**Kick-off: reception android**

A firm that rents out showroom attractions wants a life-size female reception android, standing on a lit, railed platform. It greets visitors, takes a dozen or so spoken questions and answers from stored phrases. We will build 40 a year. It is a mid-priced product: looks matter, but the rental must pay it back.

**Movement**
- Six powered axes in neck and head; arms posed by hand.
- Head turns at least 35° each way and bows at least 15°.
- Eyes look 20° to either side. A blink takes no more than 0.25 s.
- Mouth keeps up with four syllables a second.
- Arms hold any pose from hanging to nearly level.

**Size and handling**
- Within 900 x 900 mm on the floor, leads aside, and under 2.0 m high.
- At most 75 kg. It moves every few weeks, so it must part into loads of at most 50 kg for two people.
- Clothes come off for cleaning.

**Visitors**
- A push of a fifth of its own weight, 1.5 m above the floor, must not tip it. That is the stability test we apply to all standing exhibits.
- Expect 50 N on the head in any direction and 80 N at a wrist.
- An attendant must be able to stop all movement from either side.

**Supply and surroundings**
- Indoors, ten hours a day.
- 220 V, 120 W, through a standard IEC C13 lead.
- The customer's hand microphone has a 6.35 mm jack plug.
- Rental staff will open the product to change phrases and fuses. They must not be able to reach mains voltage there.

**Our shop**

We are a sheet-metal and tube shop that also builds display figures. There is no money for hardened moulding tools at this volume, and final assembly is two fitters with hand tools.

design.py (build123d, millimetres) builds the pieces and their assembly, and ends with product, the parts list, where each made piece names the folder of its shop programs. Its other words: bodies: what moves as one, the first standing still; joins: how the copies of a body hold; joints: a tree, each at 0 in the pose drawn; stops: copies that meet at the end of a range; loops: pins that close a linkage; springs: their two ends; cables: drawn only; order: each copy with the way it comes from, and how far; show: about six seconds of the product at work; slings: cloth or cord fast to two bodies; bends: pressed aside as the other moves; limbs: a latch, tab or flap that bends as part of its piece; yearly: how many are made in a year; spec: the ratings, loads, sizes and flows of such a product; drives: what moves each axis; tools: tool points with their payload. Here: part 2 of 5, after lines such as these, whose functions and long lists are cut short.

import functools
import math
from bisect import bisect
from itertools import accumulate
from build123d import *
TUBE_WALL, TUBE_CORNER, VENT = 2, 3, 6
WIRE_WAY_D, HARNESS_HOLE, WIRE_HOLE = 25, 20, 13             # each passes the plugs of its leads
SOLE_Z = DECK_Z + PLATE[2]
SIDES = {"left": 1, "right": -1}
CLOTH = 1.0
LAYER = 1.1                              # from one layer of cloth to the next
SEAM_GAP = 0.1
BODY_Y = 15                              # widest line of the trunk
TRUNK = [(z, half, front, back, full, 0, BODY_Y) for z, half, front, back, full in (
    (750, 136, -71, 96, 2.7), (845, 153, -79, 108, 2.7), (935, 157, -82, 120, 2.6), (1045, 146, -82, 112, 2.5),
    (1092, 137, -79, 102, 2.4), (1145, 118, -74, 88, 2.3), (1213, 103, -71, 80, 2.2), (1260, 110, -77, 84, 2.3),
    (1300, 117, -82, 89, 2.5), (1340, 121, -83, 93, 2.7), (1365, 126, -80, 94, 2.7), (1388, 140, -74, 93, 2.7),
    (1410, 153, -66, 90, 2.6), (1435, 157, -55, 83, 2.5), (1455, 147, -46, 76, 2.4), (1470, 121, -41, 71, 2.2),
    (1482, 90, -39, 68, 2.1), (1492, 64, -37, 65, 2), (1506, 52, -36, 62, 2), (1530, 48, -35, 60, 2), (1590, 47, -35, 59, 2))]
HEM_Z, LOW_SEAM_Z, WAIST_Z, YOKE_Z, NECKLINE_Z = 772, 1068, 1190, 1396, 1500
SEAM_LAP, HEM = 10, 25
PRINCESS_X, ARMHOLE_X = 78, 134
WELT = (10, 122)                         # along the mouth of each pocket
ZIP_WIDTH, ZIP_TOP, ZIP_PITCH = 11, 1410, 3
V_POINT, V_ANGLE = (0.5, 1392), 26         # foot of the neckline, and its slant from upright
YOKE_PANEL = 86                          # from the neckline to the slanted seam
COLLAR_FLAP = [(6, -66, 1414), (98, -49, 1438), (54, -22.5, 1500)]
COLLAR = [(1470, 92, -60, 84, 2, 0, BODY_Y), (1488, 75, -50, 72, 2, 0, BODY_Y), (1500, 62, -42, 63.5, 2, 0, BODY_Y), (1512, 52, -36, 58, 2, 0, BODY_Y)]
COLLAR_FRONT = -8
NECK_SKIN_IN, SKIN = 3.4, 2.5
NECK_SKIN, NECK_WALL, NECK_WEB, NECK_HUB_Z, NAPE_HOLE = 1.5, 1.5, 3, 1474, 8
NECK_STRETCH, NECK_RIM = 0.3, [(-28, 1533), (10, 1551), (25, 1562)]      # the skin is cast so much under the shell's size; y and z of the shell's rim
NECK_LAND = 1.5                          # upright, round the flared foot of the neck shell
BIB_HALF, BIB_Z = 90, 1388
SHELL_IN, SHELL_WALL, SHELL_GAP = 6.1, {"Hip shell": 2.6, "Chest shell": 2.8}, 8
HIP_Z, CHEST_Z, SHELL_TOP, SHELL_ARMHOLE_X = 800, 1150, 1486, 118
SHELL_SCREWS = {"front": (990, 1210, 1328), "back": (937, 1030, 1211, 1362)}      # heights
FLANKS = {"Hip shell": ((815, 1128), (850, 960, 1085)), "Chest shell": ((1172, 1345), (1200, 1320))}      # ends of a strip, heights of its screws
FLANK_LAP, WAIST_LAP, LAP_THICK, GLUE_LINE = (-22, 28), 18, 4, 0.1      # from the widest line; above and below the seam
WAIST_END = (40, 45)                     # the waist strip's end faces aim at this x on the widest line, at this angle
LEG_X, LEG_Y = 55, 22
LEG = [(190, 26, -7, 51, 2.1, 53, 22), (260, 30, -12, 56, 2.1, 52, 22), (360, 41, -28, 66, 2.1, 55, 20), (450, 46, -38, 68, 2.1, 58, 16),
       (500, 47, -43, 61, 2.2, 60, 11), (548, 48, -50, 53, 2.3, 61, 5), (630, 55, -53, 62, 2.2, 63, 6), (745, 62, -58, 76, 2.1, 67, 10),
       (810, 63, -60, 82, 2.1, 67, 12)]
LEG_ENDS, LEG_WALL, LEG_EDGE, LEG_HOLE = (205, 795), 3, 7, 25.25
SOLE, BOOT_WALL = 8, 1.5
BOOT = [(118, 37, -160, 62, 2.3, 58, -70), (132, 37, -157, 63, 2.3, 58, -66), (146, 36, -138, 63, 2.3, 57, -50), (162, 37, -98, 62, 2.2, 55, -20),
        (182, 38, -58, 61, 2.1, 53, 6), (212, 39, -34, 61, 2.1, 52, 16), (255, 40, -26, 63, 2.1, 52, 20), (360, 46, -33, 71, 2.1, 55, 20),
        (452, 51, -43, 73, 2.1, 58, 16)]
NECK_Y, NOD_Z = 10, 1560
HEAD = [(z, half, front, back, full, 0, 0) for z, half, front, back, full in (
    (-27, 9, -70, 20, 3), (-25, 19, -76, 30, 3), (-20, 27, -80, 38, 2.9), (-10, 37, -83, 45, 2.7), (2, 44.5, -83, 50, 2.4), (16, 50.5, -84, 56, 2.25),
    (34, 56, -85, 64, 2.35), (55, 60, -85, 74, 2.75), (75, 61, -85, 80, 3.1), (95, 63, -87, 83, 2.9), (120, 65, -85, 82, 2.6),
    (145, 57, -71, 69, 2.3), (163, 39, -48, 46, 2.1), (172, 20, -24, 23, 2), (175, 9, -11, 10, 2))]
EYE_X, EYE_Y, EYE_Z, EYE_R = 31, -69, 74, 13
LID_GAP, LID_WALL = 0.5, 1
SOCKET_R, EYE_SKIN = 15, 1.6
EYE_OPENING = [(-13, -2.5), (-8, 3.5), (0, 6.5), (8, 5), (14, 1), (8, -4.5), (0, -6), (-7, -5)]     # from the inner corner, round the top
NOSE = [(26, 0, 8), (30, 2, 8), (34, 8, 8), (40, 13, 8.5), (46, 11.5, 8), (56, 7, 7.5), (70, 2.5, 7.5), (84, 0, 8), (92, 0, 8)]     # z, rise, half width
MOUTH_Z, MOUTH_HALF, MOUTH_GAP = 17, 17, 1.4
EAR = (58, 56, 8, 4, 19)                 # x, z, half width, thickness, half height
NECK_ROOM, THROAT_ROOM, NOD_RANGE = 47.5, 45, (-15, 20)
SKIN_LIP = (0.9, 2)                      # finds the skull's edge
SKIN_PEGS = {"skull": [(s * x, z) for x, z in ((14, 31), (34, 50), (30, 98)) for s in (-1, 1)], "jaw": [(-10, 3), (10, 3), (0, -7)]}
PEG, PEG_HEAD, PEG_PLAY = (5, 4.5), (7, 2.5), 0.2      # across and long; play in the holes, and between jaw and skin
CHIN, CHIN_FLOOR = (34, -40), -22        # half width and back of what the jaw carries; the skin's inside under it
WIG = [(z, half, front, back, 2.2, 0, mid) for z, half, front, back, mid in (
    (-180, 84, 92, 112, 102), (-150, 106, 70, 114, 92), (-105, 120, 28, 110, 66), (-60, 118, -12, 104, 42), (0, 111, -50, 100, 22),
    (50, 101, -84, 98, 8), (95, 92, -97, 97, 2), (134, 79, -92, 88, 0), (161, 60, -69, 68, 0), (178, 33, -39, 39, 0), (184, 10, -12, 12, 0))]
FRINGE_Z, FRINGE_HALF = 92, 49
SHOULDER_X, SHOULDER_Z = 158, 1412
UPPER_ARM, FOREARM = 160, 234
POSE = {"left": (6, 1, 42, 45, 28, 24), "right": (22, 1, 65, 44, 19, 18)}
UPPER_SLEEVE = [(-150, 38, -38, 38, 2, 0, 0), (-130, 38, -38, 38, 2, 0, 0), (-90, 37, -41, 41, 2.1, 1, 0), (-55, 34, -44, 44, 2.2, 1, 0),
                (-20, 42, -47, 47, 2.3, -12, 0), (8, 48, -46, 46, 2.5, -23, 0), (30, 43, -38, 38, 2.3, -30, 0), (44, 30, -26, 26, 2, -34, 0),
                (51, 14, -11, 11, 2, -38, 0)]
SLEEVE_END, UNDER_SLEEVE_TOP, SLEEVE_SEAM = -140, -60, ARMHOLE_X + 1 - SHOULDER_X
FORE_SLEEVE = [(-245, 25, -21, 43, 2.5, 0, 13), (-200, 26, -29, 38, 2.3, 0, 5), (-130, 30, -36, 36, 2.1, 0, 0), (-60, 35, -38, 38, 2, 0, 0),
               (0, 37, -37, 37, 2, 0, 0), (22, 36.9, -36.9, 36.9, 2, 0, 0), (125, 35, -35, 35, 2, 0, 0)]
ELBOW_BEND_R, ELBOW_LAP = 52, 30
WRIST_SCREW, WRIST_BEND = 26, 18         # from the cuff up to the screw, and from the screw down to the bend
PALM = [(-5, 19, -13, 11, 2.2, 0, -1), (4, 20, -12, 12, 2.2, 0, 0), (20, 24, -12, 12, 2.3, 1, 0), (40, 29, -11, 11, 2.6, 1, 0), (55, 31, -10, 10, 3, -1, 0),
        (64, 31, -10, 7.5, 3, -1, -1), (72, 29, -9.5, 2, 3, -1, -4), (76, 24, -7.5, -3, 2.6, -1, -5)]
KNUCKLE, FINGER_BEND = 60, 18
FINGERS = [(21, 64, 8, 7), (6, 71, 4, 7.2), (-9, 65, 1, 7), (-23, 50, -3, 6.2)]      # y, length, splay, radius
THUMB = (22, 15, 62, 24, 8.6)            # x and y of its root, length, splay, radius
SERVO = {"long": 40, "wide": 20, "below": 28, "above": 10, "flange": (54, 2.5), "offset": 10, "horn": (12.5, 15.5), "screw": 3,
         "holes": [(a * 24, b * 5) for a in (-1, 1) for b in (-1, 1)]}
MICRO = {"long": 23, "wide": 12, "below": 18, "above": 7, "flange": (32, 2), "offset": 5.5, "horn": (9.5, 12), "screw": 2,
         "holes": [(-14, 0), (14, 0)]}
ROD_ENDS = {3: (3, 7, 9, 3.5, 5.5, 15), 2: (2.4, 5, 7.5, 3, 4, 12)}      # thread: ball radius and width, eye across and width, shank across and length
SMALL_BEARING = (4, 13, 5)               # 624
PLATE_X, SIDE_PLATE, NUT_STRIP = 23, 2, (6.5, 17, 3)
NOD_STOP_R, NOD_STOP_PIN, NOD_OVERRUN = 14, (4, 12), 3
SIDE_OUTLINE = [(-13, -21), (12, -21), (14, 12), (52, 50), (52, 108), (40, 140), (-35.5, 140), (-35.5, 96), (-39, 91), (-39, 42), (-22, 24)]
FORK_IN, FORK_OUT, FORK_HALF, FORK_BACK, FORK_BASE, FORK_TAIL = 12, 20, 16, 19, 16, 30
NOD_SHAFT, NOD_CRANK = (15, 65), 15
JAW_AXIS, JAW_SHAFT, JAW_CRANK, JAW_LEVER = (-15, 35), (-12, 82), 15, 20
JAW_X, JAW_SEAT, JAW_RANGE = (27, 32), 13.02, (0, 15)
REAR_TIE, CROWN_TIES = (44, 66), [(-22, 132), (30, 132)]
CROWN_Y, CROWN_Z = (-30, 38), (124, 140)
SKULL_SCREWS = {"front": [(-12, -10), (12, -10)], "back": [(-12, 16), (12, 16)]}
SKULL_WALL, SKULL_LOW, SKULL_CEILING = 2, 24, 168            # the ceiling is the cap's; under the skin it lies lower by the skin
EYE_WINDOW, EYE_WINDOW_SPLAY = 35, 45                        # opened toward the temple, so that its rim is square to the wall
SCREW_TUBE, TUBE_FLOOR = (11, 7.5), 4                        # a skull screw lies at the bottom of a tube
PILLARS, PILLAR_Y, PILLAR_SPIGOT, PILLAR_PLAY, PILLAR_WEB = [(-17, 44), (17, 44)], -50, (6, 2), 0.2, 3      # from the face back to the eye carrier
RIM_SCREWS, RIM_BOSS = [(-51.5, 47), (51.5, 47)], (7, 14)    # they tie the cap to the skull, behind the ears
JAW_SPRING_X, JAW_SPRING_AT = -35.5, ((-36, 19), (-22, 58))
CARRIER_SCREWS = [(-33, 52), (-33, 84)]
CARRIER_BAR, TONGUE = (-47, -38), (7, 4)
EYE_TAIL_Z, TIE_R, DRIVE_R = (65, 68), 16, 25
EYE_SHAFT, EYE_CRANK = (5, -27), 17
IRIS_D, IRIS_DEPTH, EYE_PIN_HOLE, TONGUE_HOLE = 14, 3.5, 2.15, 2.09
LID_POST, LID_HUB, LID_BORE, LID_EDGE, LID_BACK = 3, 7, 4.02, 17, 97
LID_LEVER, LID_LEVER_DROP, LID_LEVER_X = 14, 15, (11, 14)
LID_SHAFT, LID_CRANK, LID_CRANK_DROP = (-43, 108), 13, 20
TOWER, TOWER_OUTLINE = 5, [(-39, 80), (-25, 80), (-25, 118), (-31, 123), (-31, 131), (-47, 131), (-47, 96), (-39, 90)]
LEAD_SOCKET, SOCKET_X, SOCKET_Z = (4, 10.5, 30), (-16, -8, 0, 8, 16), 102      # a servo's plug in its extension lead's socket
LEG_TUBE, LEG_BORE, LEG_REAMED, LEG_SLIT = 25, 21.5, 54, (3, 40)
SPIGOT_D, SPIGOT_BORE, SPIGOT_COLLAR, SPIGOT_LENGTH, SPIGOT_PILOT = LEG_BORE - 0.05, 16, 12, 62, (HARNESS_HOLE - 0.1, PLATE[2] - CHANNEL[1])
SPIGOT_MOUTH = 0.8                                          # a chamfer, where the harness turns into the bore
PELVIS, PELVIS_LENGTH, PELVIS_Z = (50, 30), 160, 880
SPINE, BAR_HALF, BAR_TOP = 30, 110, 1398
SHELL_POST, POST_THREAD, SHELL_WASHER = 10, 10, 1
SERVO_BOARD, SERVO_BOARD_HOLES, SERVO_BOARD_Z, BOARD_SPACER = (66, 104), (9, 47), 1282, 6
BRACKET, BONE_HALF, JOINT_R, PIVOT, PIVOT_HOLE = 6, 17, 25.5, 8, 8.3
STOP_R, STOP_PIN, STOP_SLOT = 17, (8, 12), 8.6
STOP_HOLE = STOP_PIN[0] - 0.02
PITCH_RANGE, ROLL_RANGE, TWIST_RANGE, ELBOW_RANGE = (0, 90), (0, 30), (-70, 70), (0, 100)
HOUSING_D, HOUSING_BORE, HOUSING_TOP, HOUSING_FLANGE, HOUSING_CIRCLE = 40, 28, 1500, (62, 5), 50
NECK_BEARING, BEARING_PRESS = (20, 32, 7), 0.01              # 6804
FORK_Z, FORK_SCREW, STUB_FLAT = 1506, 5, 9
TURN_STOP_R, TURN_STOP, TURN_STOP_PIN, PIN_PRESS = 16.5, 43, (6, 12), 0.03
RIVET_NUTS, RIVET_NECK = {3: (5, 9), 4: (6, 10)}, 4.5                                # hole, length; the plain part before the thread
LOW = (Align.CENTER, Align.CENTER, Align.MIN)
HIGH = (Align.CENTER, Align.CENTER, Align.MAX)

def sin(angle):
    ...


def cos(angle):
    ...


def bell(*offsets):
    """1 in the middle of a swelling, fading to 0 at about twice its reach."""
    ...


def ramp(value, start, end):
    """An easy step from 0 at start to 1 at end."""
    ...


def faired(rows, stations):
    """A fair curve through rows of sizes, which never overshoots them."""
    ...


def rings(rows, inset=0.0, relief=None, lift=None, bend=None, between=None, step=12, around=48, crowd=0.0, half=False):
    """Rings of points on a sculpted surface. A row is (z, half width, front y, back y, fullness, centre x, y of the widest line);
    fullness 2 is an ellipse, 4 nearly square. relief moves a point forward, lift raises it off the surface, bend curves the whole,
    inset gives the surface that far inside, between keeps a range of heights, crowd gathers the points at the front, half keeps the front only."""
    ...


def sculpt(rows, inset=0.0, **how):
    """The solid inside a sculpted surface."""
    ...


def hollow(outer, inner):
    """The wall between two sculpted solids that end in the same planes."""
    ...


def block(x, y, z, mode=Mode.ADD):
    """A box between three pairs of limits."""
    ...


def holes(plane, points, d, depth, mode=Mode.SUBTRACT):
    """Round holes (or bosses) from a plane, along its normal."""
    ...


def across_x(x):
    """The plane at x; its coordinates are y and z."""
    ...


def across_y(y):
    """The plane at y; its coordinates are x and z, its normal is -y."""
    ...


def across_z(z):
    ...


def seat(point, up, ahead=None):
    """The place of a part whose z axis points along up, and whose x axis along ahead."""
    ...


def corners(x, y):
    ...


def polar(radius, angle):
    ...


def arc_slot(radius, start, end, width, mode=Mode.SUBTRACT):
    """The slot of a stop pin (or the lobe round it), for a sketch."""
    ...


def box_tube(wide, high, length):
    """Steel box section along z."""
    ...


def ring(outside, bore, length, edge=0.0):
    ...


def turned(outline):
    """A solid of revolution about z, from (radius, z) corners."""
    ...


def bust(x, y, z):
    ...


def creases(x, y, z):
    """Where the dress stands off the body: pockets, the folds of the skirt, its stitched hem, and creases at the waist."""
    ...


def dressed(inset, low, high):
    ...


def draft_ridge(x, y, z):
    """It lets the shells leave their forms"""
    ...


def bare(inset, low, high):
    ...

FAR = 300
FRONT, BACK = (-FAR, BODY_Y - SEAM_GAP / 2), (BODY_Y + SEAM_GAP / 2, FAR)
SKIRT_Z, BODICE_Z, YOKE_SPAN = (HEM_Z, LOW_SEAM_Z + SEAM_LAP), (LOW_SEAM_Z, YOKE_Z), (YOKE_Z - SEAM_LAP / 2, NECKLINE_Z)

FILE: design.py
# A panel: its layer, the heights of the pad that shapes it, its limits in x, y and z
PANELS = {
    "Skirt front": (1, (755, 1095), (-PRINCESS_X, PRINCESS_X), FRONT, SKIRT_Z),
    "Skirt side": (1, (755, 1095), (PRINCESS_X + SEAM_GAP, FAR), FRONT, SKIRT_Z),
    "Skirt back": (1, (755, 1095), (-FAR, FAR), BACK, SKIRT_Z),
    "Pocket welt": (0, (755, 1095), (PRINCESS_X, PRINCESS_X + WELT[0]), FRONT, (LOW_SEAM_Z - WELT[1], LOW_SEAM_Z - 1)),
    "Bodice front": (0, (1050, 1412), (2, PRINCESS_X), FRONT, BODICE_Z),
    "Waist side": (0, (1050, 1412), (PRINCESS_X + SEAM_GAP, FAR), FRONT, (LOW_SEAM_Z, WAIST_Z - SEAM_GAP)),
    "Waist back": (0, (1050, 1412), (-FAR, FAR), BACK, (LOW_SEAM_Z, WAIST_Z - SEAM_GAP)),
    "Bodice side": (0, (1050, 1412), (PRINCESS_X + SEAM_GAP, ARMHOLE_X), FRONT, (WAIST_Z, YOKE_Z)),
    "Bodice back": (0, (1050, 1412), (-ARMHOLE_X, ARMHOLE_X), BACK, (WAIST_Z, YOKE_Z)),
    "Yoke side": (2, (1300, 1525), (PRINCESS_X, ARMHOLE_X), FRONT, YOKE_SPAN),
    "Yoke back": (1, (1300, 1525), (-ARMHOLE_X, ARMHOLE_X), BACK, YOKE_SPAN),
}
YOKE_PAD = (1300, 1525)


@functools.cache
def cloth(layer, pad):
    return hollow(dressed(layer * LAYER, *pad), dressed(layer * LAYER + CLOTH, *pad))


def panel_pad(name):
    layer, pad, _, _, (low, high) = PANELS[name]
    with BuildPart() as stump:
        add(dressed(layer * LAYER + CLOTH, *pad))
        block((-FAR, FAR), (-FAR, FAR), (low - SEAM_LAP, high + SEAM_LAP), mode=Mode.INTERSECT)
    return stump.part


def handed(part, side):
    """The left piece as it is, or its mirror image for the right."""
    return part if side == "left" else mirror(part, Plane.YZ)


@functools.cache
def panel(name):
    layer, pad, *limits = PANELS[name]
    with BuildPart() as piece:
        add(cloth(layer, pad))
        block(*limits, mode=Mode.INTERSECT)
    return piece.part


def make_skirt_front():
    return panel("Skirt front")


def make_skirt_side(side):
    return handed(panel("Skirt side"), side)


def make_skirt_back():
    return panel("Skirt back")


def make_pocket_welt(side):
    return handed(panel("Pocket welt"), side)


def make_bodice_front(side):
    return handed(panel("Bodice front"), side)


def make_waist_side(side):
    return handed(panel("Waist side"), side)


def make_waist_back():
    return panel("Waist back")


def make_bodice_side(side):
    return handed(panel("Bodice side"), side)


def make_bodice_back():
    return panel("Bodice back")


def make_yoke_side(side):
    return handed(panel("Yoke side"), side)


def make_yoke_back():
    return panel("Yoke back")


NECKLINE = Pos(V_POINT[0], 0, V_POINT[1]) * Rot(0, V_ANGLE, 0)


@functools.cache
def make_yoke_front(side):
    """From the neckline to the slanted seam; its lower corner lies under the bodice."""
    if side == "right":
        return handed(make_yoke_front("left"), side)
    with BuildPart() as piece:
        add(cloth(1, YOKE_PAD))
        with Locations(NECKLINE):
            block((0, YOKE_PANEL), FRONT, (0, 130), mode=Mode.INTERSECT)
    return piece.part


def collar_plane(s=1):
    foot, tip, top = (Vector(s * x, y, z) for x, y, z in COLLAR_FLAP)
    return Plane(foot, x_dir=tip - foot, z_dir=(tip - foot).cross(top - foot))


def make_collar_flap():
    foot, tip, top = (collar_plane().to_local_coords(Vector(p)) for p in COLLAR_FLAP)
    with BuildPart() as flap:
        with BuildSketch() as shape:
            with BuildLine():
                Line((0, 0), (tip.X, 0))
                RadiusArc((tip.X, 0), (top.X + 16, top.Y), -260)
                Line((top.X + 16, top.Y), (top.X, top.Y))
                RadiusArc((top.X, top.Y), (0, 0), 300)
            make_face()
            fillet(shape.vertices(), 1.5)
        extrude(amount=CLOTH)
    return flap.part


def collar_body(inset=0):
    return sculpt(COLLAR, inset, step=8, around=32)


def make_collar_band():
    with BuildPart() as band:
        add(hollow(collar_body(), collar_body(CLOTH)))
        block((-FAR, FAR), (COLLAR_FRONT, FAR), (NECKLINE_Z - 11, NECKLINE_Z + 1), mode=Mode.INTERSECT)
    return band.part


def make_zip():
    """Tape, teeth, slider and pull of the jacket's zip, which parts at its foot."""
    line = [ring[len(ring) // 2] for ring in rings(TRUNK, relief=bust, lift=creases, between=(LOW_SEAM_Z, ZIP_TOP), step=ZIP_PITCH, around=4)]
    with BuildPart() as zipper:
        for width, rises in ((ZIP_WIDTH, (0.9, 0.9)), (5, (2.2, 1.5))):
            with BuildSketch(Plane.YZ) as section:
                Polygon(*[(p.Y - rises[k % 2], p.Z) for k, p in enumerate(line)], *[(p.Y - 0.1, p.Z) for p in line[::-1]], align=None)
            extrude(section.sketch, width / 2, both=True)
        top, low = line[-4], line[-11]
        with Locations(Plane(top, x_dir=(1, 0, 0), z_dir=top - low)):
            block((-4.5, 4.5), (-4.5, -1), (-6, 6))
            block((-3, 3), (-5.5, -4), (-24, 1))
    return zipper.part


def make_skirt_zip():
    """Concealed under the left side seam from end to end, so that the skirt wraps round the standing figure"""
    line = [ring[-1] for ring in rings(TRUNK, LAYER + CLOTH, lift=creases, between=SKIRT_Z, step=8, around=4)]
    with BuildPart() as zipper:
        with BuildSketch(across_y(BODY_Y)) as section:
            Polygon(*[(p.X, p.Z) for p in line], *[(p.X - 1.5, p.Z) for p in line[::-1]], align=None)
        extrude(section.sketch, ZIP_WIDTH / 2, both=True)
    return zipper.part


SHELLS = {"Hip shell": ((HIP_Z - 20, CHEST_Z + 20), (-FAR, FAR), (HIP_Z, CHEST_Z - 0.5)),
          "Chest shell": ((CHEST_Z - 20, 1520), (-SHELL_ARMHOLE_X, SHELL_ARMHOLE_X), (CHEST_Z, SHELL_TOP))}


@functools.cache
def shell_wall(name):
    return hollow(bare(SHELL_IN, *SHELLS[name][0]), bare(SHELL_IN + SHELL_WALL[name], *SHELLS[name][0]))


@functools.cache
def flank_seat(height, s):
    """On the outside of a back shell, just behind its edge, and square to it."""
    outer, inner = (rings(TRUNK, inset, lift=draft_ridge, between=(height - 20, height + 20), step=20, around=36)[2][18 + 10 * s] for inset in (SHELL_IN, SHELL_IN + 1))
    return Plane(outer, z_dir=outer - inner)


def flank_seats(name):
    return [flank_seat(height, s) for height in FLANKS[name][1] for s in (1, -1)]


def shell(name, half):
    _, x, z = SHELLS[name]
    with BuildPart() as piece:
        add(shell_wall(name))
        block(x, (-FAR, BODY_Y - SHELL_GAP / 2) if half == "front" else (BODY_Y + SHELL_GAP / 2, FAR), z, mode=Mode.INTERSECT)
        for height in SHELL_SCREWS[half]:
            if z[0] < height < z[1]:
                holes(across_y(BODY_Y), [(0, height)], 4.5, FAR if half == "front" else -FAR)
        for plane in flank_seats(name) if half == "back" else ():
            holes(plane.offset(1), [(0, 0)], 3.5, -6)
    return piece.part


def make_hip_shell(half):
    return shell("Hip shell", half)


def make_chest_shell(half):
    return shell("Chest shell", half)


def under_shell(name, depth):
    """The solid that lies so far inside a shell's wall."""
    return bare(SHELL_IN + SHELL_WALL[name] + depth, *SHELLS[name][0])


@functools.cache
def make_flank_strip(name, side):
    """Bonded into the front shell and screwed to the back one, it closes them to a tube; its rib fills the seam"""
    if side == "right":
        return handed(make_flank_strip(name, "left"), side)
    half = SHELL_GAP / 2 - 0.6
    with BuildPart() as rib:
        add(bare(SHELL_IN, *SHELLS[name][0]))
        block((0, FAR), (BODY_Y - half, BODY_Y + half), FLANKS[name][0], mode=Mode.INTERSECT)
    with BuildPart() as strip:
        add(under_shell(name, GLUE_LINE))
        block((0, FAR), [BODY_Y + y for y in FLANK_LAP], FLANKS[name][0], mode=Mode.INTERSECT)
        add(rib.part)
        add(under_shell(name, LAP_THICK), mode=Mode.SUBTRACT)
        for plane in flank_seats(name)[::2]:
            holes(plane.offset(-LAP_THICK), [(0, 0)], 9, -6.5, Mode.ADD)
            holes(plane, [(0, 0)], 2.3, -12)
    return strip.part


def make_waist_strip():
    """Bonded behind the seam between the two front shells. Its ends are square to its wall"""
    (root, angle), span, wall = WAIST_END, (CHEST_Z - 45, CHEST_Z + 45), SHELL_IN + SHELL_WALL["Chest shell"]
    end = [(root + FAR * cos(angle), BODY_Y - FAR * sin(angle)), (root, BODY_Y)]

    def thinner_below(x, y, z):
        return (SHELL_WALL["Chest shell"] - SHELL_WALL["Hip shell"]) * ramp(z, CHEST_Z, CHEST_Z - 9)
    outer, inner = (sculpt(TRUNK, wall + depth, lift=thinner_below, between=span, step=9, around=56) for depth in (GLUE_LINE, LAP_THICK))
    with BuildPart() as strip:
        add(hollow(outer, inner))
        with BuildSketch(across_z(CHEST_Z)):
            Polygon(*end, *[(-x, y) for x, y in end[::-1]], align=None)
        extrude(amount=WAIST_LAP, both=True, mode=Mode.INTERSECT)
    return strip.part


NECK_PAD = (1370, 1590)


def nape_hole():
    """A key reaches the fork's screw through it"""
    holes(across_y(NECK_Y + HOUSING_D / 2), [(0, FORK_Z + FORK_BASE / 2)], NAPE_HOLE, -FAR)


def neck_skin_limits():
    """The neck, low under the chin, and the bib that fills the neckline."""
    with BuildPart() as limits:
        with BuildSketch(Plane.YZ) as side:
            Polygon((-100, BIB_Z), (-40, BIB_Z), (-10, 1456), (BODY_Y - 1, 1456), (BODY_Y - 1, SHELL_TOP + 1), (100, SHELL_TOP + 1),
                    (100, NOD_Z + 11), (NECK_Y + 2, NOD_Z + 11), (NECK_Y - 12, NOD_Z), (NECK_Y - 44, NOD_Z - 15), (-100, NOD_Z - 15), align=None)
        extrude(side.sketch, BIB_HALF, both=True)
        nape_hole()
    return limits.part


def thinner_at_neck(x, y, z):
    return draft_ridge(x, y, z) + (SKIN - NECK_SKIN) * ramp(z, SHELL_TOP - 20, SHELL_TOP)


@functools.cache
def under_neck_skin(depth=0):
    return sculpt(TRUNK, NECK_SKIN_IN + SKIN + depth, relief=bust, lift=thinner_at_neck, between=NECK_PAD, step=9, around=56)


def make_neck_skin():
    with BuildPart() as skin:
        add(hollow(bare(NECK_SKIN_IN, *NECK_PAD), under_neck_skin()))
        add(neck_skin_limits(), mode=Mode.INTERSECT)
    return skin.part


HUB_SCREW_Z = NECK_HUB_Z + 5


def make_neck_shell():
    """The neck's skin is stretched over it and ends in a soft lip, which can't pinch. The hub sits on the bearing housing"""
    centre, web, foot = [(0, NECK_Y)], (HOUSING_TOP, HOUSING_TOP + NECK_WEB), SHELL_TOP + 1.5 + NECK_LAND
    with BuildPart() as room:
        add(under_neck_skin(NECK_WALL))
        block((-FAR, FAR), (-FAR, FAR), web, mode=Mode.SUBTRACT)
    with BuildPart() as neck:
        add(under_neck_skin(-NECK_STRETCH))
        with BuildSketch(Plane.YZ):
            Polygon((100, foot), (100, NECK_RIM[-1][1]), *NECK_RIM[::-1], (-100, NECK_RIM[0][1]), (-100, foot), align=None)
        extrude(amount=FAR, both=True, mode=Mode.INTERSECT)
        add(room.part, mode=Mode.SUBTRACT)
        extrude(neck.faces().sort_by(Axis.Z)[0], NECK_LAND, dir=(0, 0, -1))
        nape_hole()
        holes(across_z(HOUSING_TOP), centre, HOUSING_D + 2 * NECK_WEB, NECK_HUB_Z - HOUSING_TOP, Mode.ADD)
        holes(across_z(HOUSING_TOP), centre, HOUSING_D + 0.4, NECK_HUB_Z - HOUSING_TOP)
        holes(across_z(HOUSING_TOP), centre, SPINDLE_FLANGE[0] + 2, NECK_WEB)
        holes(across_y(NECK_Y), [(0, HUB_SCREW_Z)], 3.4, -HOUSING_D)
    return neck.part


# ---------------------------------------------------------------- Legs and boots

def kneecap(x, y, z):
    return 3.5 * bell((x - 61) / 24, (z - 548) / 26) - 1.5 * bell((x - 61) / 30, (z - 505) / 18)


@functools.cache
def leg_body(inset=0):
    with BuildPart() as body:
        add(sculpt(LEG, inset, relief=kneecap, step=16, around=32))
        block((-FAR, FAR), (-FAR, FAR), (LEG_ENDS[0] + inset, LEG_ENDS[1] - inset), mode=Mode.INTERSECT)
        fillet(body.faces().filter_by(GeomType.PLANE).edges(), LEG_EDGE - inset)
    return body.part


@functools.cache
def make_leg(side):
    if side == "right":
        return handed(make_leg("left"), side)
    with BuildPart() as leg:
        add(leg_body())
        add(leg_body(LEG_WALL), mode=Mode.SUBTRACT)
        holes(across_z(LEG_ENDS[0]), [(LEG_X, LEG_Y)], LEG_HOLE, LEG_ENDS[1] - LEG_ENDS[0])
    return leg.part


def ankle_creases(x, y, z):
    return 0.7 * (1 + math.sin(z / 7 + x / 16)) * bell((z - 232) / 34)


BOOT_LINE = faired(BOOT, [row[0] for row in BOOT])


def boot_seam(x, y, z):
    """The seam down the shin."""
    return 1.4 * bell((x - BOOT_LINE(z)[5]) / 3.5) * ramp(z, 150, 178)


@functools.cache
def boot_body(inset=0):
    return sculpt(BOOT, inset, relief=boot_seam, lift=ankle_creases, step=10, around=48, crowd=0.6)


def make_boot(side):
    with BuildPart() as boot:
        add(hollow(boot_body(), boot_body(BOOT_WALL)))
    return handed(boot.part, side)


def make_boot_sole(side):
    """The heel is drilled for the spigot"""
    top = BOOT[0][0]
    with BuildPart() as sole:
        extrude(boot_body().faces().sort_by(Axis.Z)[0], SOLE, dir=(0, 0, -1))
        with BuildSketch(Plane.YZ) as waist:
            Polygon((-70, top - SOLE), (-4, top - SOLE), (-4, top - 3), (-24, top - 3), align=None)
        extrude(waist.sketch, FAR, both=True, mode=Mode.SUBTRACT)
        holes(across_z(top), [(LEG_X, LEG_Y)], 36, -SOLE)
    return handed(sole.part, side)


# ---------------------------------------------------------------- Face and wig

NOSE_LINE = faired(NOSE, [row[0] for row in NOSE])


def bones_of_face(x, y, z):
    """Cheeks, brows, eye hollows and chin: what the skull has too."""
    side = abs(x)
    return (4 * bell((side - 30) / 20, (z - 45) / 20) + 1.5 * bell((side - 30) / 18, (z - 93) / 7) - 3.5 * bell((side - 19) / 12, (z - 76) / 11)
            + 3 * bell(x / 24, (z - 18) / 16) + 2.5 * bell(x / 15, (z + 11) / 10) - 1.5 * bell(x / 18, (z - 1) / 5))


def features(x, y, z):
    """The same with nose, nostrils, lips, and lids that rise over the eyeballs."""
    side, rise = abs(x), bones_of_face(x, y, z)
    if NOSE[0][0] < z < NOSE[-1][0]:
        _, height, half = NOSE_LINE(z)
        rise += height * bell(x / half)
    rise += 4.5 * bell((side - 10) / 4.5, (z - 37) / 5) - 3.5 * bell((side - 6) / 2.8, (z - 33.5) / 2)
    taper = max(1 - (x / (MOUTH_HALF + 3)) ** 2, 0.05)
    bow = 1.2 * bell(x / 3)
    rise += 5.2 * taper * bell((z - MOUTH_Z - (5 - bow) * taper) / (1.8 + 2.8 * taper), (x / 22) ** 3)
    rise += 5.6 * taper * bell((z - MOUTH_Z + 5.2 * taper) / (1.8 + 3 * taper), (x / 20) ** 3)
    rise -= 1.2 * bell((side - MOUTH_HALF - 1) / 3.5, (z - MOUTH_Z) / 3.5)
    lid_r, off = SOCKET_R + EYE_SKIN, math.hypot(side - EYE_X, z - EYE_Z)
    ball = math.sqrt(lid_r ** 2 - off ** 2) if off < 0.85 * lid_r else 1.9 * lid_r - 1.615 * off
    proud = y - rise - EYE_Y + ball
    return rise + math.log1p(math.exp(min(proud, 30))) * ramp(off, 28, 17)


@functools.cache
def face_body():
    """The front half of the head."""
    grid = rings(HEAD, relief=features, step=2, half=True, around=76, crowd=0.4)
    front = Face.make_surface_from_array_of_points(grid, tol=0.1, min_deg=3, max_deg=3)
    low, *sides, high = front.edges().sort_by(Axis.Z)
    chords = [Edge.make_line(edge @ 0, edge @ 1) for edge in (low, high)]
    flats = [Face(Wire(edges)) for edges in ((low, chords[0]), (high, chords[1]), (*sides, *chords))]
    return Solid(Shell([front, *flats])).fix()


@functools.cache
def skull_body(inset, low, high=HEAD[-2][0] + 1):
    return sculpt(HEAD, inset, relief=bones_of_face, between=(low, high), step=7, around=44, crowd=0.3)


def peg_holes(points, play=0, behind=0):
    """From the front; the room of the head runs on so far behind it."""
    for x, z in points:
        under_skin = min(point.Y for point, _ in skull_body(SKIN, CHIN_FLOOR).find_intersection_points(Axis((x, -FAR, z), (0, 1, 0))))
        shoulder = across_y(round(under_skin) + PEG[1] - play)
        holes(shoulder, [(x, z)], PEG[0] + 2 * play, 20)
        holes(shoulder, [(x, z)], PEG_HEAD[0] + 2 * play, -PEG_HEAD[1] - behind)


@functools.cache
def face_rooms():
    """The room of the skull, and the narrower one inside the lip."""
    deep, wide = SKIN_LIP
    with BuildPart() as room:
        add(skull_body(SKIN, CHIN_FLOOR))
        peg_holes(SKIN_PEGS["skull"] + SKIN_PEGS["jaw"])
        block((-FAR, FAR), (-wide, FAR), (-FAR, FAR), mode=Mode.SUBTRACT)
    with BuildPart() as inside_lip:
        add(skull_body(SKIN + deep, -18, HEAD[-2][0]))
        block((-FAR, FAR), (-2 * wide, FAR), (-FAR, FAR), mode=Mode.INTERSECT)
    return room.part, inside_lip.part


def throat(nod, jaw=0):
    """Where the neck stands, as the chin sees it."""
    return Pos(0, *JAW_AXIS) * Rot(-jaw, 0, 0) * Pos(0, *JAW_AXIS).inverse() * Rot(-nod, 0, 0)


@functools.cache
def face_openings():
    """What the mould's core forms: the room of the neck, and the sockets of the eyes.
    The chin clears the throat at the deepest nod, and with the jaw wide open at the nod that the controller then allows."""
    with BuildPart() as room:
        holes(across_z(-40), [(0, 0)], 2 * NECK_ROOM, 62, Mode.ADD)
        with Locations(throat(NOD_RANGE[1]), throat(NOD_RANGE[1] - JAW_RANGE[1], JAW_RANGE[1])):
            Cylinder(THROAT_ROOM, 60, align=HIGH)
        with Locations((EYE_X, EYE_Y, EYE_Z), (-EYE_X, EYE_Y, EYE_Z)):
            Sphere(SOCKET_R)
        holes(across_y(EYE_Y), [(EYE_X, EYE_Z), (-EYE_X, EYE_Z)], 2 * SOCKET_R - 0.4, -20, Mode.ADD)
    return room.part


def eye_opening():
    """Of the left eye, about the eyeball's centre."""
    return Face(Wire([Edge.make_spline([Vector(p) for p in points]) for points in (EYE_OPENING[:5], EYE_OPENING[4:] + EYE_OPENING[:1])]))


@functools.cache
def face_windows():
    """Eyes and mouth, which the mould's cavity forms."""
    with BuildPart() as windows:
        with BuildSketch(across_y(EYE_Y)) as eyes:
            add(Pos(EYE_X, EYE_Z) * eye_opening())
            mirror(about=Plane.YZ)
        extrude(eyes.sketch, 40, dir=(0, -1, 0))
        with BuildSketch(across_y(EYE_Y)) as mouth:
            with Locations((0, MOUTH_Z)):
                SlotOverall(2 * MOUTH_HALF, MOUTH_GAP)
        extrude(mouth.sketch, 40, dir=(0, -1, 0))
    return windows.part


@functools.cache
def face_outside():
    """The front half of the head, with its ears."""
    x, z, wide, deep, high = EAR
    with BuildPart() as face:
        add(face_body())
        with BuildSketch(across_y(0)) as ears:
            with Locations((x, z), (-x, z)):
                Ellipse(wide, high)
        extrude(ears.sketch, deep, dir=(0, -1, 0))
    return face.part


def make_face_skin():
    with BuildPart() as skin:
        add(face_outside())
        for room in (*face_rooms(), face_openings(), face_windows()):
            add(room, mode=Mode.SUBTRACT)
    return skin.part


def strands(x, y, z):
    turn = math.atan2(x, 10 - y + min(z, 0) * -0.3)
    return (0.9 * math.sin(26 * turn) + 0.5 * math.sin(11 * turn + 1)) * ramp(z, 184, 150) * ramp(z, -175, -110)


def make_wig():
    """Long straight hair with a fringe; it falls behind the shoulders."""
    crown = [(z, half + 0.2, front - 0.3, back, full, 0, 0) for z, half, front, back, full, _, _ in HEAD if z >= 120]
    inside = [(-200, 66, -88, 84, 2.6, 0, 0), (60, 66, -89, 84, 2.9, 0, 0), (95, 66, -90, 84, 2.9, 0, 0), *crown]
    fringe = [(FRINGE_HALF * k / 9, FRINGE_Z + (0, 3, 1, 4)[k % 4]) for k in range(-9, 10)]
    side = [(FRINGE_HALF + 3, FRINGE_Z + 6), (58, 80), (62, 62), (69, 52), (69, 36), (62, 18), (62, -52), (74, -52), (100, -74), (150, -92), (150, -200)]
    with BuildPart() as wig:
        add(sculpt(WIG, lift=strands, step=15, around=130))
        add(sculpt(inside, step=10, around=32), mode=Mode.SUBTRACT)
        with BuildSketch(across_y(2)) as window:
            Polygon(*fringe, *side, *[(-x, z) for x, z in side[::-1]], align=None)
        extrude(window.sketch, 130, dir=(0, -1, 0), mode=Mode.SUBTRACT)
        with BuildSketch(across_y(0)) as shoulders:
            slope = [(72, -54), (92, -72), (124, -86), (150, -100), (150, -200)]
            Polygon(*slope, *[(-x, z) for x, z in slope[::-1]], align=None)
        extrude(shoulders.sketch, 62, dir=(0, 1, 0), mode=Mode.SUBTRACT)
        with BuildSketch(Plane.YZ) as back:
            Polygon((50, -96), (64, -96), (76, -122), (85, -165), (87, -200), (50, -200), align=None)
        extrude(back.sketch, FAR, both=True, mode=Mode.SUBTRACT)
    return wig.part


# ---------------------------------------------------------------- Sleeves and hands

def upper_creases(x, y, z):
    return 0.8 * (1 + math.sin(z / 3.6 + abs(y) / 13 + x / 22)) * bell((z + 92) / 34) * ramp(z, SLEEVE_END, SLEEVE_END + 18)


def fore_creases(x, y, z):
    folds = 1.0 * (1 + math.sin(z / 3.8 + y / 11)) * bell((z + 48) / 42) * ramp(z, -4, -24)
    return folds + 0.6 * (1 + math.sin(z / 8 - y / 9)) * bell((z + 170) / 50)

@functools.cache
def upper_sleeve_body(inset=0):
    return sculpt(UPPER_SLEEVE, inset, lift=upper_creases, step=5, around=36)


def make_upper_sleeve(which):
    """The top sleeve runs over the shoulder; the under sleeve ends at the armpit."""
    limits = ((SLEEVE_SEAM, FAR), (SLEEVE_END, FAR)) if which == "top" else ((-FAR, SLEEVE_SEAM - SEAM_GAP), (SLEEVE_END, UNDER_SLEEVE_TOP))
    with BuildPart() as sleeve:
        add(hollow(upper_sleeve_body(), upper_sleeve_body(CLOTH)))
        block(limits[0], (-FAR, FAR), limits[1], mode=Mode.INTERSECT)
    return sleeve.part


@functools.cache
def fore_sleeve_body(side, inset=0):
    elbow = POSE[side][3]
    start = -ELBOW_BEND_R * math.tan(math.radians(elbow / 2))

    def round_the_elbow(p):
        if p.Z <= start:
            return p
        turn = min(math.degrees((p.Z - start) / ELBOW_BEND_R), elbow)
        beyond, reach = p.Z - start - ELBOW_BEND_R * math.radians(turn), ELBOW_BEND_R + p.Y
        return Vector(p.X, reach * cos(turn) - ELBOW_BEND_R - beyond * sin(turn), start + reach * sin(turn) + beyond * cos(turn))
    return sculpt(FORE_SLEEVE, inset, lift=fore_creases, bend=round_the_elbow, step=6, around=32)


def make_fore_sleeve(side, half):
    """It bends round the elbow and laps into the upper sleeve."""
    elbow, radius = POSE[side][3], FORE_SLEEVE[-2][1]
    way = SIDES[side] * (1 if half == "outer" else -1)
    with BuildPart() as sleeve:
        add(hollow(fore_sleeve_body(side), fore_sleeve_body(side, CLOTH)))
        block((way * SEAM_GAP / 2, way * FAR), (-ELBOW_LAP * sin(elbow) - radius * cos(elbow), FAR),
              (-FOREARM, ELBOW_LAP * cos(elbow) + radius * sin(elbow)), mode=Mode.INTERSECT)
    return sleeve.part


def digit(length, radius):
    """A finger along z, with two joints and a round tip."""
    line = [(radius * r, length * z) for r, z in ((1, 0), (1, 0.2), (1.02, 0.42), (0.9, 0.58), (0.88, 0.72), (0.76, 0.9))]
    with BuildPart() as finger:
        with BuildSketch(Plane.XZ):
            with BuildLine():
                Spline(*line, (0, length), tangents=[(0, 1), (-1, 0)])
                RadiusArc(line[0], (0, -radius), radius)
                Line((0, -radius), (0, length))
            make_face()
        revolve(axis=Axis.Z)
    return finger.part


KNUCKLES = Pos(KNUCKLE, 0, 0) * Rot(0, FINGER_BEND, 0)


@functools.cache
def hand_body():
    """The right hand, solid."""
    x, y, length, splay, radius = THUMB
    with BuildPart() as hand:
        add(Plane((0, 0, 0), x_dir=(0, 1, 0), z_dir=(1, 0, 0)) * sculpt(PALM, step=6, around=28))
        for root, reach, spread, thick in FINGERS:
            add(KNUCKLES * Pos(0, root, 0) * Rot(0, 0, spread) * Rot(0, 90, 0) * Rot(0, 0, 180) * digit(reach, thick))
        add(Pos(x, y, 0) * Rot(0, 0, splay) * Rot(0, 90, 0) * Rot(0, 0, 30) * digit(length, radius))
    return hand.part


def arm_frames(side):
    """Where the shoulder, the upper arm above and below its twist, the forearm, the hand's tang and the hand lie."""
    s, (pitch, roll, twist, elbow, turn, wrist) = SIDES[side], POSE[side]
    shoulder = Pos(s * SHOULDER_X, BODY_Y, SHOULDER_Z) * Rot(-pitch, 0, 0)
    upper = shoulder * Rot(0, -s * roll, 0)
    twisted = upper * Rot(0, 0, -s * twist)
    fore = twisted * Pos(0, 0, -UPPER_ARM) * Rot(-elbow, 0, 0)
    tang = fore * Pos(0, 0, WRIST_SCREW - FOREARM) * Rot(turn, 0, 0) * Plane((0, 0, 0), x_dir=(0, 0, -1), z_dir=(s, 0, 0)).location
    return shoulder, upper, twisted, fore, tang, tang * Pos(WRIST_BEND, 0, 0) * Rot(0, wrist, 0)


# ---------------------------------------------------------------- Head mechanism

FORK_FOOT = FORK_Z - NOD_Z


def fork_outline():
    """The side of an arm: its head round the bearing, and the tail that the nod rod pushes on."""
    return [(-FORK_HALF, FORK_FOOT), (FORK_BACK, FORK_FOOT), (FORK_BACK, -23), (FORK_TAIL + 5, -6), (FORK_TAIL + 5, 6), (6, 11), (-6, 11), (-11, 4), (-11, -20), (-FORK_HALF, -36)]


def make_fork():
    with BuildPart() as fork:
        with BuildSketch(Plane.YZ) as side:
            Polygon(*fork_outline(), align=None)
            fillet(side.vertices().filter_by(lambda v: v.Y > FORK_FOOT + 1), 7)
        extrude(side.sketch, FORK_OUT, both=True)
        block((-FORK_IN, FORK_IN), (-FAR, FAR), (FORK_FOOT + FORK_BASE, FAR), mode=Mode.SUBTRACT)
        holes(across_x(-FORK_OUT), [(0, 0)], SMALL_BEARING[1] - BEARING_PRESS, 2 * FORK_OUT)
        holes(across_x(-FORK_OUT), [(FORK_TAIL, 0)], 3.4, 2 * FORK_OUT)
        holes(across_x(-FORK_OUT), [(0, -NOD_STOP_R)], NOD_STOP_PIN[0] - PIN_PRESS, 2 * FORK_OUT)
        holes(across_z(FORK_FOOT), [(0, 0)], SPINDLE_PILOT[0], FORK_BASE)
        holes(Plane.XZ, [(0, FORK_FOOT + FORK_BASE / 2)], FORK_SCREW, -FORK_BACK)
    return fork.part


def make_side_plate(side):
    """x is the head's y, y is up. The arc slot ends the nod, so that a hand on the head doesn't load the servo's gears."""
    with BuildPart() as plate:
        with BuildSketch() as outline:
            Polygon(*SIDE_OUTLINE, align=None)
            fillet(outline.vertices(), 5)
            with Locations((0, 0), JAW_AXIS, REAR_TIE, *CROWN_TIES):
                Circle(2.1, mode=Mode.SUBTRACT)
            with Locations(*CARRIER_SCREWS, *(JAW_SPRING_AT[1:] if side == "right" else ())):
                Circle(1.6, mode=Mode.SUBTRACT)
            with Locations(Pos(*(JAW_SHAFT if side == "left" else NOD_SHAFT)) * Rot(0, 0, -90)):
                servo_window(SERVO, 3.2)
            arc_slot(NOD_STOP_R, 270 - NOD_RANGE[1] - NOD_OVERRUN, 270 - NOD_RANGE[0] + NOD_OVERRUN, NOD_STOP_PIN[0] + 1)
            with Locations((28, 113)):
                Circle(6, mode=Mode.SUBTRACT)
        extrude(amount=SIDE_PLATE)
    return plate.part


def make_nut_strip():
    """Takes both screws of a servo's lug, where no spanner has room."""
    with BuildPart() as strip:
        with BuildSketch():
            RectangleRounded(*NUT_STRIP[:2], 2)
            with Locations(*[(0, y) for _, y in SERVO["holes"][:2]]):
                Circle(SERVO["screw"] / 2, mode=Mode.SUBTRACT)
        extrude(amount=NUT_STRIP[2])
    return strip.part


def make_crown_block():
    """The comb at its back holds the sockets of the servos' leads, under the skull cap."""
    with BuildPart() as crown:
        block((-PLATE_X, PLATE_X), CROWN_Y, CROWN_Z)
        block((1 - PLATE_X, PLATE_X - 1), (CROWN_Y[1] - 4, CROWN_Y[1] + 6), (SOCKET_Z, CROWN_Z[0]))
        for x in SOCKET_X:
            block((x - LEAD_SOCKET[0] / 2 - 0.3, x + LEAD_SOCKET[0] / 2 + 0.3), (CROWN_Y[1], FAR), (SOCKET_Z, CROWN_Z[0]), mode=Mode.SUBTRACT)
        block((-7, 7), (-14, 22), CROWN_Z, mode=Mode.SUBTRACT)
        holes(across_x(-PLATE_X), CROWN_TIES, 4.4, 2 * PLATE_X)
        holes(across_z(CROWN_Z[1]), SKULL_SCREWS["front"] + SKULL_SCREWS["back"], 2.3, CROWN_Z[0] - CROWN_Z[1])
    return crown.part


def teeth(low, high):
    """A row of eight teeth behind the lips, in a part."""
    with BuildSketch(across_z(low)) as row:
        with Locations((0, -57)), PolarLocations(20, 8, start_angle=-90 - 52.5, angular_range=120):
            RectangleRounded(3.6, 5.6, 1.3)
    extrude(row.sketch, high - low)


def make_skull(half):
    """The front lies under the skin. Its pillars are spigoted and screwed to the eye carrier, which sets the sockets round the lids; the crown screws follow.
    The cap behind it lies under the wig, flush with the skin; its rim screws lie in open grooves."""
    inset = SKIN if half == "front" else 0
    outside, inside = skull_body(inset, 10), skull_body(inset + SKULL_WALL, 10)
    rim_slots = [(x + math.copysign(RIM_BOSS[0], x), z) for x, z in RIM_SCREWS]
    with BuildPart() as room:
        add(Pos(0, 0, -0.5) * inside)
        block((-FAR, FAR), (-FAR, FAR), (SKULL_CEILING - inset, FAR), mode=Mode.SUBTRACT)
        holes(across_z(CROWN_Z[1]), SKULL_SCREWS[half], SCREW_TUBE[0], 50)
        with BuildSketch(across_y(0)), Locations(*rim_slots):
            SlotCenterToCenter(2 * RIM_BOSS[0], RIM_BOSS[0] + 1 if half == "front" else SCREW_TUBE[0])
        extrude(amount=RIM_BOSS[1] if half == "front" else -FAR, mode=Mode.SUBTRACT)
        if half == "front":
            x, z = PILLARS[1]
            with BuildSketch(across_y(PILLAR_Y)), Locations((0, z)):
                Rectangle(2 * x, PILLAR_WEB)
                with GridLocations(2 * x, 0, 2, 1):
                    Circle(SCREW_TUBE[0] / 2)
            extrude(amount=FAR, mode=Mode.SUBTRACT)
    with BuildPart() as skull:
        add(outside)
        block((-FAR, FAR), (-FAR, -SKIN_LIP[1] - 0.2) if half == "front" else (0.2, FAR), (SKULL_LOW, FAR), mode=Mode.INTERSECT)
        add(room.part, mode=Mode.SUBTRACT)
        holes(across_z(CROWN_Z[1]), SKULL_SCREWS[half], 3.6, TUBE_FLOOR)
        holes(across_z(CROWN_Z[1] + TUBE_FLOOR), SKULL_SCREWS[half], SCREW_TUBE[1], 50)
        if half == "front":
            with Locations(*[seat((x, PILLAR_Y - 1, z), (0, 1, 0)) for x, z in PILLARS]):
                add(dowel(PILLAR_SPIGOT[0], PILLAR_SPIGOT[1] + 1))
            holes(across_y(PILLAR_Y + PILLAR_SPIGOT[1]), PILLARS, 3.2, 10)
            holes(across_y(PILLAR_Y - TUBE_FLOOR), PILLARS, SCREW_TUBE[1] - 1, 50)
            holes(across_y(0.2), RIM_SCREWS, *RIM_BOSS, Mode.ADD)
            holes(across_y(0.2), RIM_SCREWS, 2.3, RIM_BOSS[1] + 1)
            holes(across_y(-56), [(EYE_X, EYE_Z), (-EYE_X, EYE_Z)], EYE_WINDOW, 60)
            for s in (-1, 1):
                holes(Plane((s * EYE_X, EYE_Y, EYE_Z), z_dir=(s * sin(EYE_WINDOW_SPLAY), -cos(EYE_WINDOW_SPLAY), 0)), [(0, 0)], EYE_WINDOW, 30)
            peg_holes(SKIN_PEGS["skull"], PEG_PLAY, 3)
            with BuildSketch(across_z(SKULL_LOW)) as palate:
                with Locations((0, -57)):
                    Circle(27.5)
                    Rectangle(70, 40, align=(Align.CENTER, Align.MIN), mode=Mode.SUBTRACT)
            add(extrude(palate.sketch, 2.5, mode=Mode.PRIVATE) & skull_body(inset + 1, 10))
            teeth(MOUTH_Z + 0.5, SKULL_LOW + 1)
        else:
            holes(across_y(0.2), RIM_SCREWS, 3.6, -TUBE_FLOOR)
            with BuildSketch(across_y(0.2 + TUBE_FLOOR)), Locations(*rim_slots):
                SlotCenterToCenter(2 * RIM_BOSS[0], SCREW_TUBE[1] - 1)
            extrude(amount=-FAR, mode=Mode.SUBTRACT)
            holes(across_y(40), [(x, z) for x in (-22, 0, 22) for z in (60, 95)], 10, -60)
    return skull.part


JAW_PIN = (JAW_AXIS[0] + JAW_LEVER, JAW_AXIS[1])
JAW_PIN_X = PLATE_X - SERVO["flange"][1] + SERVO["horn"][1]


def make_jaw():
    """A chin that fills the skin's, with the lower teeth, and two branches that arch over the neck's lip to the bearings."""
    inner, outer = JAW_X
    with BuildPart() as jaw:
        with BuildSketch(Plane.YZ) as chin:
            Polygon((-100, CHIN_FLOOR + PEG_PLAY), (-73, CHIN_FLOOR + PEG_PLAY), (-53, 9), (-100, 9), align=None)
        extrude(chin.sketch, 50, both=True)
        holes(across_z(6), [(0, -46)], 50, -FAR)
        with BuildSketch(across_x(inner)) as branch:
            with BuildLine():
                Polyline((-62, 2), (-57, 2), (-48, 12), (-12, 27), (-19, 41), (-53, 21), (-62, 9), close=True)
            make_face()
            with Locations(JAW_AXIS):
                Circle(9.5)
        side = extrude(branch.sketch, outer - inner, dir=(1, 0, 0))
        add(mirror(side, Plane.YZ, mode=Mode.PRIVATE))
        add(skull_body(SKIN + PEG_PLAY, CHIN_FLOOR), mode=Mode.INTERSECT)
        with Locations(throat(NOD_RANGE[1], JAW_RANGE[1]) * Pos(0, 0, -20)):
            Cylinder(THROAT_ROOM, 40, align=HIGH, mode=Mode.SUBTRACT)
        peg_holes(SKIN_PEGS["jaw"], PEG_PLAY, 8)
        with BuildSketch(across_x(inner)) as lever:
            SlotCenterPoint((JAW_AXIS[0] + JAW_LEVER / 2, JAW_AXIS[1]), JAW_AXIS, 12)
        extrude(lever.sketch, outer - inner)
        holes(across_x(inner), [JAW_PIN], 8, JAW_PIN_X - inner, Mode.ADD)
        holes(across_x(inner), [JAW_PIN], 2.3, JAW_PIN_X - inner)
        holes(across_x(-outer), [JAW_AXIS], JAW_SEAT, 2 * outer)
        holes(across_x(-outer), [JAW_SPRING_AT[0]], 7, outer - inner + 2, Mode.ADD)
        holes(across_x(-outer), [JAW_SPRING_AT[0]], 2.3, outer - inner + 2)
        teeth(8, MOUTH_Z - 0.5)
    return jaw.part


EYE_SERVO_Z = EYE_TAIL_Z[0] - ROD_ENDS[2][1] - MICRO["horn"][1]


def make_eye_carrier():
    """Two cheeks between the side plates, a shelf for the eye servo, a tower for each lid servo, and a bar with a tongue into each eyeball.
    Two bosses take the skull's pillars, one in a round seat and one in a slot."""
    wide, thick = TONGUE
    low, high, lugs = EYE_Z - thick / 2, EYE_Z + thick / 2, PLATE_X - MICRO["flange"][1]
    with BuildPart() as carrier:
        with BuildSketch(across_x(lugs - TOWER), across_x(-lugs)):
            Polygon(*TOWER_OUTLINE, align=None)
            with Locations(Pos(*LID_SHAFT) * Rot(0, 0, -90)):
                servo_window(MICRO, 1.7)
            with Locations(LID_SHAFT), Locations(polar(LID_CRANK, -LID_CRANK_DROP)):
                Circle(2.75, mode=Mode.SUBTRACT)
        extrude(amount=TOWER, dir=(1, 0, 0))
        with BuildSketch(across_z(EYE_SERVO_Z - 5)):
            with Locations((0, -28.5)):
                Rectangle(2 * PLATE_X, 21)
            with Locations(EYE_SHAFT):
                servo_window(MICRO, 1.7)
        extrude(amount=5)
        for s in (-1, 1):
            block((s * 17, s * PLATE_X), (-39, -27), (EYE_SERVO_Z - 5, 89))
            holes(across_x(s * PLATE_X), CARRIER_SCREWS, 2.3, -s * 7)
        holes(across_y(PILLAR_Y), PILLARS, SCREW_TUBE[0], -17, Mode.ADD)
        holes(across_y(PILLAR_Y), PILLARS, 2.3, -14)
        with BuildSketch(across_y(PILLAR_Y)):
            with Locations(PILLARS[0]):
                Circle((PILLAR_SPIGOT[0] + PILLAR_PLAY) / 2)
            with Locations(PILLARS[1]):
                SlotCenterToCenter(0.8, PILLAR_SPIGOT[0] + PILLAR_PLAY)
        extrude(amount=-PILLAR_SPIGOT[1] - 0.5, mode=Mode.SUBTRACT)
        block((0, PLATE_X), (-40, -35), (EYE_SERVO_Z + 8.5, EYE_TAIL_Z[0] + 3), mode=Mode.SUBTRACT)
        block((-PLATE_X, PLATE_X), CARRIER_BAR, (low - 1, high + 5))
        block((-EYE_X - wide / 2, EYE_X + wide / 2), (CARRIER_BAR[0], -40), (low, high + 4))
        with BuildSketch(across_z(low)):
            for x in (-EYE_X, EYE_X):
                SlotCenterPoint((x, (EYE_Y - 44) / 2), (x, EYE_Y), wide)
            with Locations((-EYE_X, EYE_Y), (EYE_X, EYE_Y)):
                Circle(TONGUE_HOLE / 2, mode=Mode.SUBTRACT)
        extrude(amount=thick)
        block((-LID_POST - 0.1, LID_POST + 0.1), (CARRIER_BAR[0], CARRIER_BAR[0] + 2), (low - 1, high + 5), mode=Mode.SUBTRACT)
        holes(across_y(CARRIER_BAR[1]), [(0, EYE_Z + 1.5)], 2.5, 10)
    return carrier.part


def make_lid_post():
    with BuildPart() as post:
        with BuildSketch(Plane.YZ) as side:
            with Locations((EYE_Y, EYE_Z)):
                Circle(4)
            Polygon((EYE_Y, EYE_Z - 4), (CARRIER_BAR[0] + 2, EYE_Z - 3), (CARRIER_BAR[0] + 2, EYE_Z + 7), (EYE_Y, EYE_Z + 4), align=None)
            with Locations((EYE_Y, EYE_Z)):
                Circle(1.1, mode=Mode.SUBTRACT)
        extrude(side.sketch, LID_POST, both=True)
        holes(across_y(CARRIER_BAR[0] + 2), [(0, EYE_Z + 1.5)], 1.7, 11)
    return post.part


def make_eyeball():
    """It looks toward -y. The slot behind takes the tongue; the tail takes the rods."""
    wide, thick = TONGUE
    with BuildPart() as eye:
        Sphere(EYE_R)
        with BuildSketch(across_z(EYE_TAIL_Z[0] - EYE_Z)) as tail:
            SlotCenterPoint((0, (DRIVE_R + 4) / 2), (0, 4), 6.5)
            with Locations((0, TIE_R), (0, DRIVE_R)):
                Circle(1.1, mode=Mode.SUBTRACT)
        extrude(tail.sketch, EYE_TAIL_Z[1] - EYE_TAIL_Z[0])
        with BuildSketch() as slot:
            Circle(wide / 2 + 0.5)
            Polygon((-3.4, -2), (3.4, -2), (14, 15), (-14, 15), align=None)
        extrude(slot.sketch, thick / 2 + 0.2, both=True, mode=Mode.SUBTRACT)
        holes(across_z(EYE_R), [(0, 0)], EYE_PIN_HOLE, -EYE_R - 8)
        holes(across_y(IRIS_DEPTH - EYE_R), [(0, 0)], IRIS_D + 0.1, 5)
    return eye.part


LID_PIN = polar(LID_LEVER, -LID_LEVER_DROP)


def make_lid(side):
    """The origin is the eyeball's centre; the hub lies toward the nose."""
    inner = EYE_R + LID_GAP
    hub = (LID_POST + 0.2 - EYE_X, LID_POST + LID_HUB - 0.2 - EYE_X)
    with BuildPart() as lid:
        Sphere(inner + LID_WALL, rotation=(90, 0, 0))
        with BuildSketch(Plane.YZ) as lune:
            Polygon((0, 0), polar(30, 180 - LID_EDGE), polar(30, 180 - LID_BACK), align=None)
        extrude(lune.sketch, 12.6, both=True, mode=Mode.INTERSECT)
        holes(across_x(0), [(0, 0)], 12.6, EYE_R)
        with BuildSketch(across_x(hub[0])) as arm:
            Circle(7.5)
            Polygon((0, 0), polar(30, 135), polar(30, 180 - LID_BACK), (30, 0), polar(30, -LID_LEVER_DROP), align=None, mode=Mode.INTERSECT)
        extrude(arm.sketch, LID_LEVER_X[1] - EYE_X - hub[0])
        with BuildSketch(across_x(LID_LEVER_X[1] - EYE_X)) as reach:
            Circle(7.5)
            Polygon((0, 0), polar(30, 135), polar(30, 180 - LID_BACK), align=None, mode=Mode.INTERSECT)
        extrude(reach.sketch, 7)
        with BuildSketch(across_x(LID_LEVER_X[0] - EYE_X)) as lever:
            SlotCenterPoint([v * 0.7 for v in LID_PIN], LID_PIN, 6)
            with Locations(LID_PIN):
                Circle(1.1, mode=Mode.SUBTRACT)
        extrude(lever.sketch, LID_LEVER_X[1] - LID_LEVER_X[0])
        holes(across_x(hub[0]), [(0, 0)], 8, hub[1] - hub[0], Mode.ADD)
        holes(across_x(hub[0]), [(0, 0)], LID_BORE, hub[1] - hub[0])
        holes(across_x(hub[1]), [(0, 0)], 7, 12)
        Sphere(inner, rotation=(90, 0, 0), mode=Mode.SUBTRACT)
    return handed(lid.part, side)


# ---------------------------------------------------------------- Body frame

def make_spigot():
    """At the heels and under the pelvis. Its pilot and collar set it true for welding, and the harness's plug passes its bore."""
    r, collar, pilot, deep = SPIGOT_D / 2, LEG_TUBE / 2, SPIGOT_PILOT[0] / 2, SPIGOT_PILOT[1]
    with BuildPart() as spigot:
        add(turned([(SPIGOT_BORE / 2, SPIGOT_MOUTH - deep), (SPIGOT_BORE / 2 + SPIGOT_MOUTH, -deep), (pilot - 0.5, -deep), (pilot, 0.5 - deep), (pilot, 0), (collar, 0), (collar, SPIGOT_COLLAR), (r, SPIGOT_COLLAR),
                    (r, SPIGOT_LENGTH - 1), (r - 1, SPIGOT_LENGTH), (SPIGOT_BORE / 2, SPIGOT_LENGTH)]))
    return spigot.part


LEG_TUBE_Z = (SOLE_Z + SPIGOT_COLLAR, PELVIS_Z - SPIGOT_COLLAR)


def make_leg_tube():
    """Welded to its spigot at the heel; the slit end is clamped on the one under the pelvis."""
    length, (wide, long) = LEG_TUBE_Z[1] - LEG_TUBE_Z[0], LEG_SLIT
    with BuildPart() as tube:
        add(ring(LEG_TUBE, LEG_TUBE - 2 * TUBE_WALL, length))
        holes(Plane.XY, [(0, 0)], LEG_BORE, LEG_REAMED)
        holes(across_z(length), [(0, 0)], LEG_BORE, -LEG_REAMED)
        with BuildSketch(Plane.YZ), Locations((0, length)):
            SlotOverall(2 * long, wide, rotation=90)
        extrude(amount=LEG_TUBE, mode=Mode.SUBTRACT)
    return tube.part


def make_pelvis():
    """z runs along x, y up."""
    with BuildPart() as bar:
        add(Pos(0, 0, -PELVIS_LENGTH / 2) * box_tube(*PELVIS, PELVIS_LENGTH))
        holes(across_y(PELVIS[1] / 2), [(0, s * LEG_X) for s in (-1, 1)], HARNESS_HOLE, PELVIS[1])
    return bar.part


SPINE_Z = (PELVIS_Z + PELVIS[1], BAR_TOP - SPINE)


def make_spine():
    with BuildPart() as spine:
        add(box_tube(SPINE, SPINE, SPINE_Z[1] - SPINE_Z[0]))
        holes(across_y(SPINE / 2), [(x, SERVO_BOARD_Z - SPINE_Z[0] + z) for x, z in corners(*SERVO_BOARD_HOLES)], RIVET_NUTS[3][0], TUBE_WALL)
    return spine.part


def make_shoulder_bar():
    with BuildPart() as bar:
        add(Pos(0, 0, -BAR_HALF) * box_tube(SPINE, SPINE, 2 * BAR_HALF))
        holes(across_y(-SPINE / 2), [(0, 0)], VENT, -TUBE_WALL)
    return bar.part


@functools.cache
def shell_y(half, height, inset):
    """Where the trunk's surface, that far inside, crosses the middle plane."""
    level = rings(TRUNK, inset, relief=bust, between=(height, height + 30), around=4)[0]
    return round(level[2 if half == "front" else 0].Y, 1)


def shell_post_length(half, height):
    wall = SHELL_WALL["Hip shell" if height < CHEST_Z else "Chest shell"]
    return min(abs(shell_y(half, height + s * SHELL_POST / 2, SHELL_IN + wall) - BODY_Y) for s in (-1, 0, 1)) - SPINE / 2


def make_shell_post(half, height):
    length = shell_post_length(half, height)
    with BuildPart() as post:
        Cylinder(SHELL_POST / 2, length, align=LOW)
        holes(across_z(length), [(0, 0)], 4, -POST_THREAD)
        holes(across_z(length), [(0, 0)], 3.3, -POST_THREAD - 1)
    return post.part


# ---------------------------------------------------------------- Arms

def make_end_plate():
    """x is the figure's y, y is up; the bolt is screwed through it up to its head, and the slot ends the shoulder's pitch."""
    with BuildPart() as plate:
        with BuildSketch():
            Circle(JOINT_R)
            Rectangle(SPINE, SHOULDER_Z - SPINE_Z[1], align=(Align.CENTER, Align.MAX))
            Circle(PIVOT / 2, mode=Mode.SUBTRACT)
            arc_slot(STOP_R, 180 - PITCH_RANGE[1], 180 - PITCH_RANGE[0], STOP_SLOT)
        extrude(amount=BRACKET)
    return plate.part


def link_plate(length, bore=PIVOT_HOLE, pin=None, slot=None):
    """Round about its bolt, and square at its weld, which lies toward +x; pin and slot are the angles of its stop."""
    with BuildPart() as plate:
        with BuildSketch():
            Circle(BONE_HALF)
            Rectangle(length, 2 * BONE_HALF, align=(Align.MIN, Align.CENTER))
            with Locations((length, 0)):
                Rectangle(BONE_HALF, 2 * BONE_HALF, align=(Align.MIN, Align.CENTER), mode=Mode.SUBTRACT)
            if slot:
                arc_slot(STOP_R, *slot, 2 * (JOINT_R - STOP_R), Mode.ADD)
                arc_slot(STOP_R, *slot, STOP_SLOT)
            else:
                with Locations(polar(STOP_R, pin)):
                    Circle(JOINT_R - STOP_R)
                    Circle(STOP_HOLE / 2, mode=Mode.SUBTRACT)
            Circle(bore / 2, mode=Mode.SUBTRACT)
        extrude(amount=BRACKET)
    return plate.part
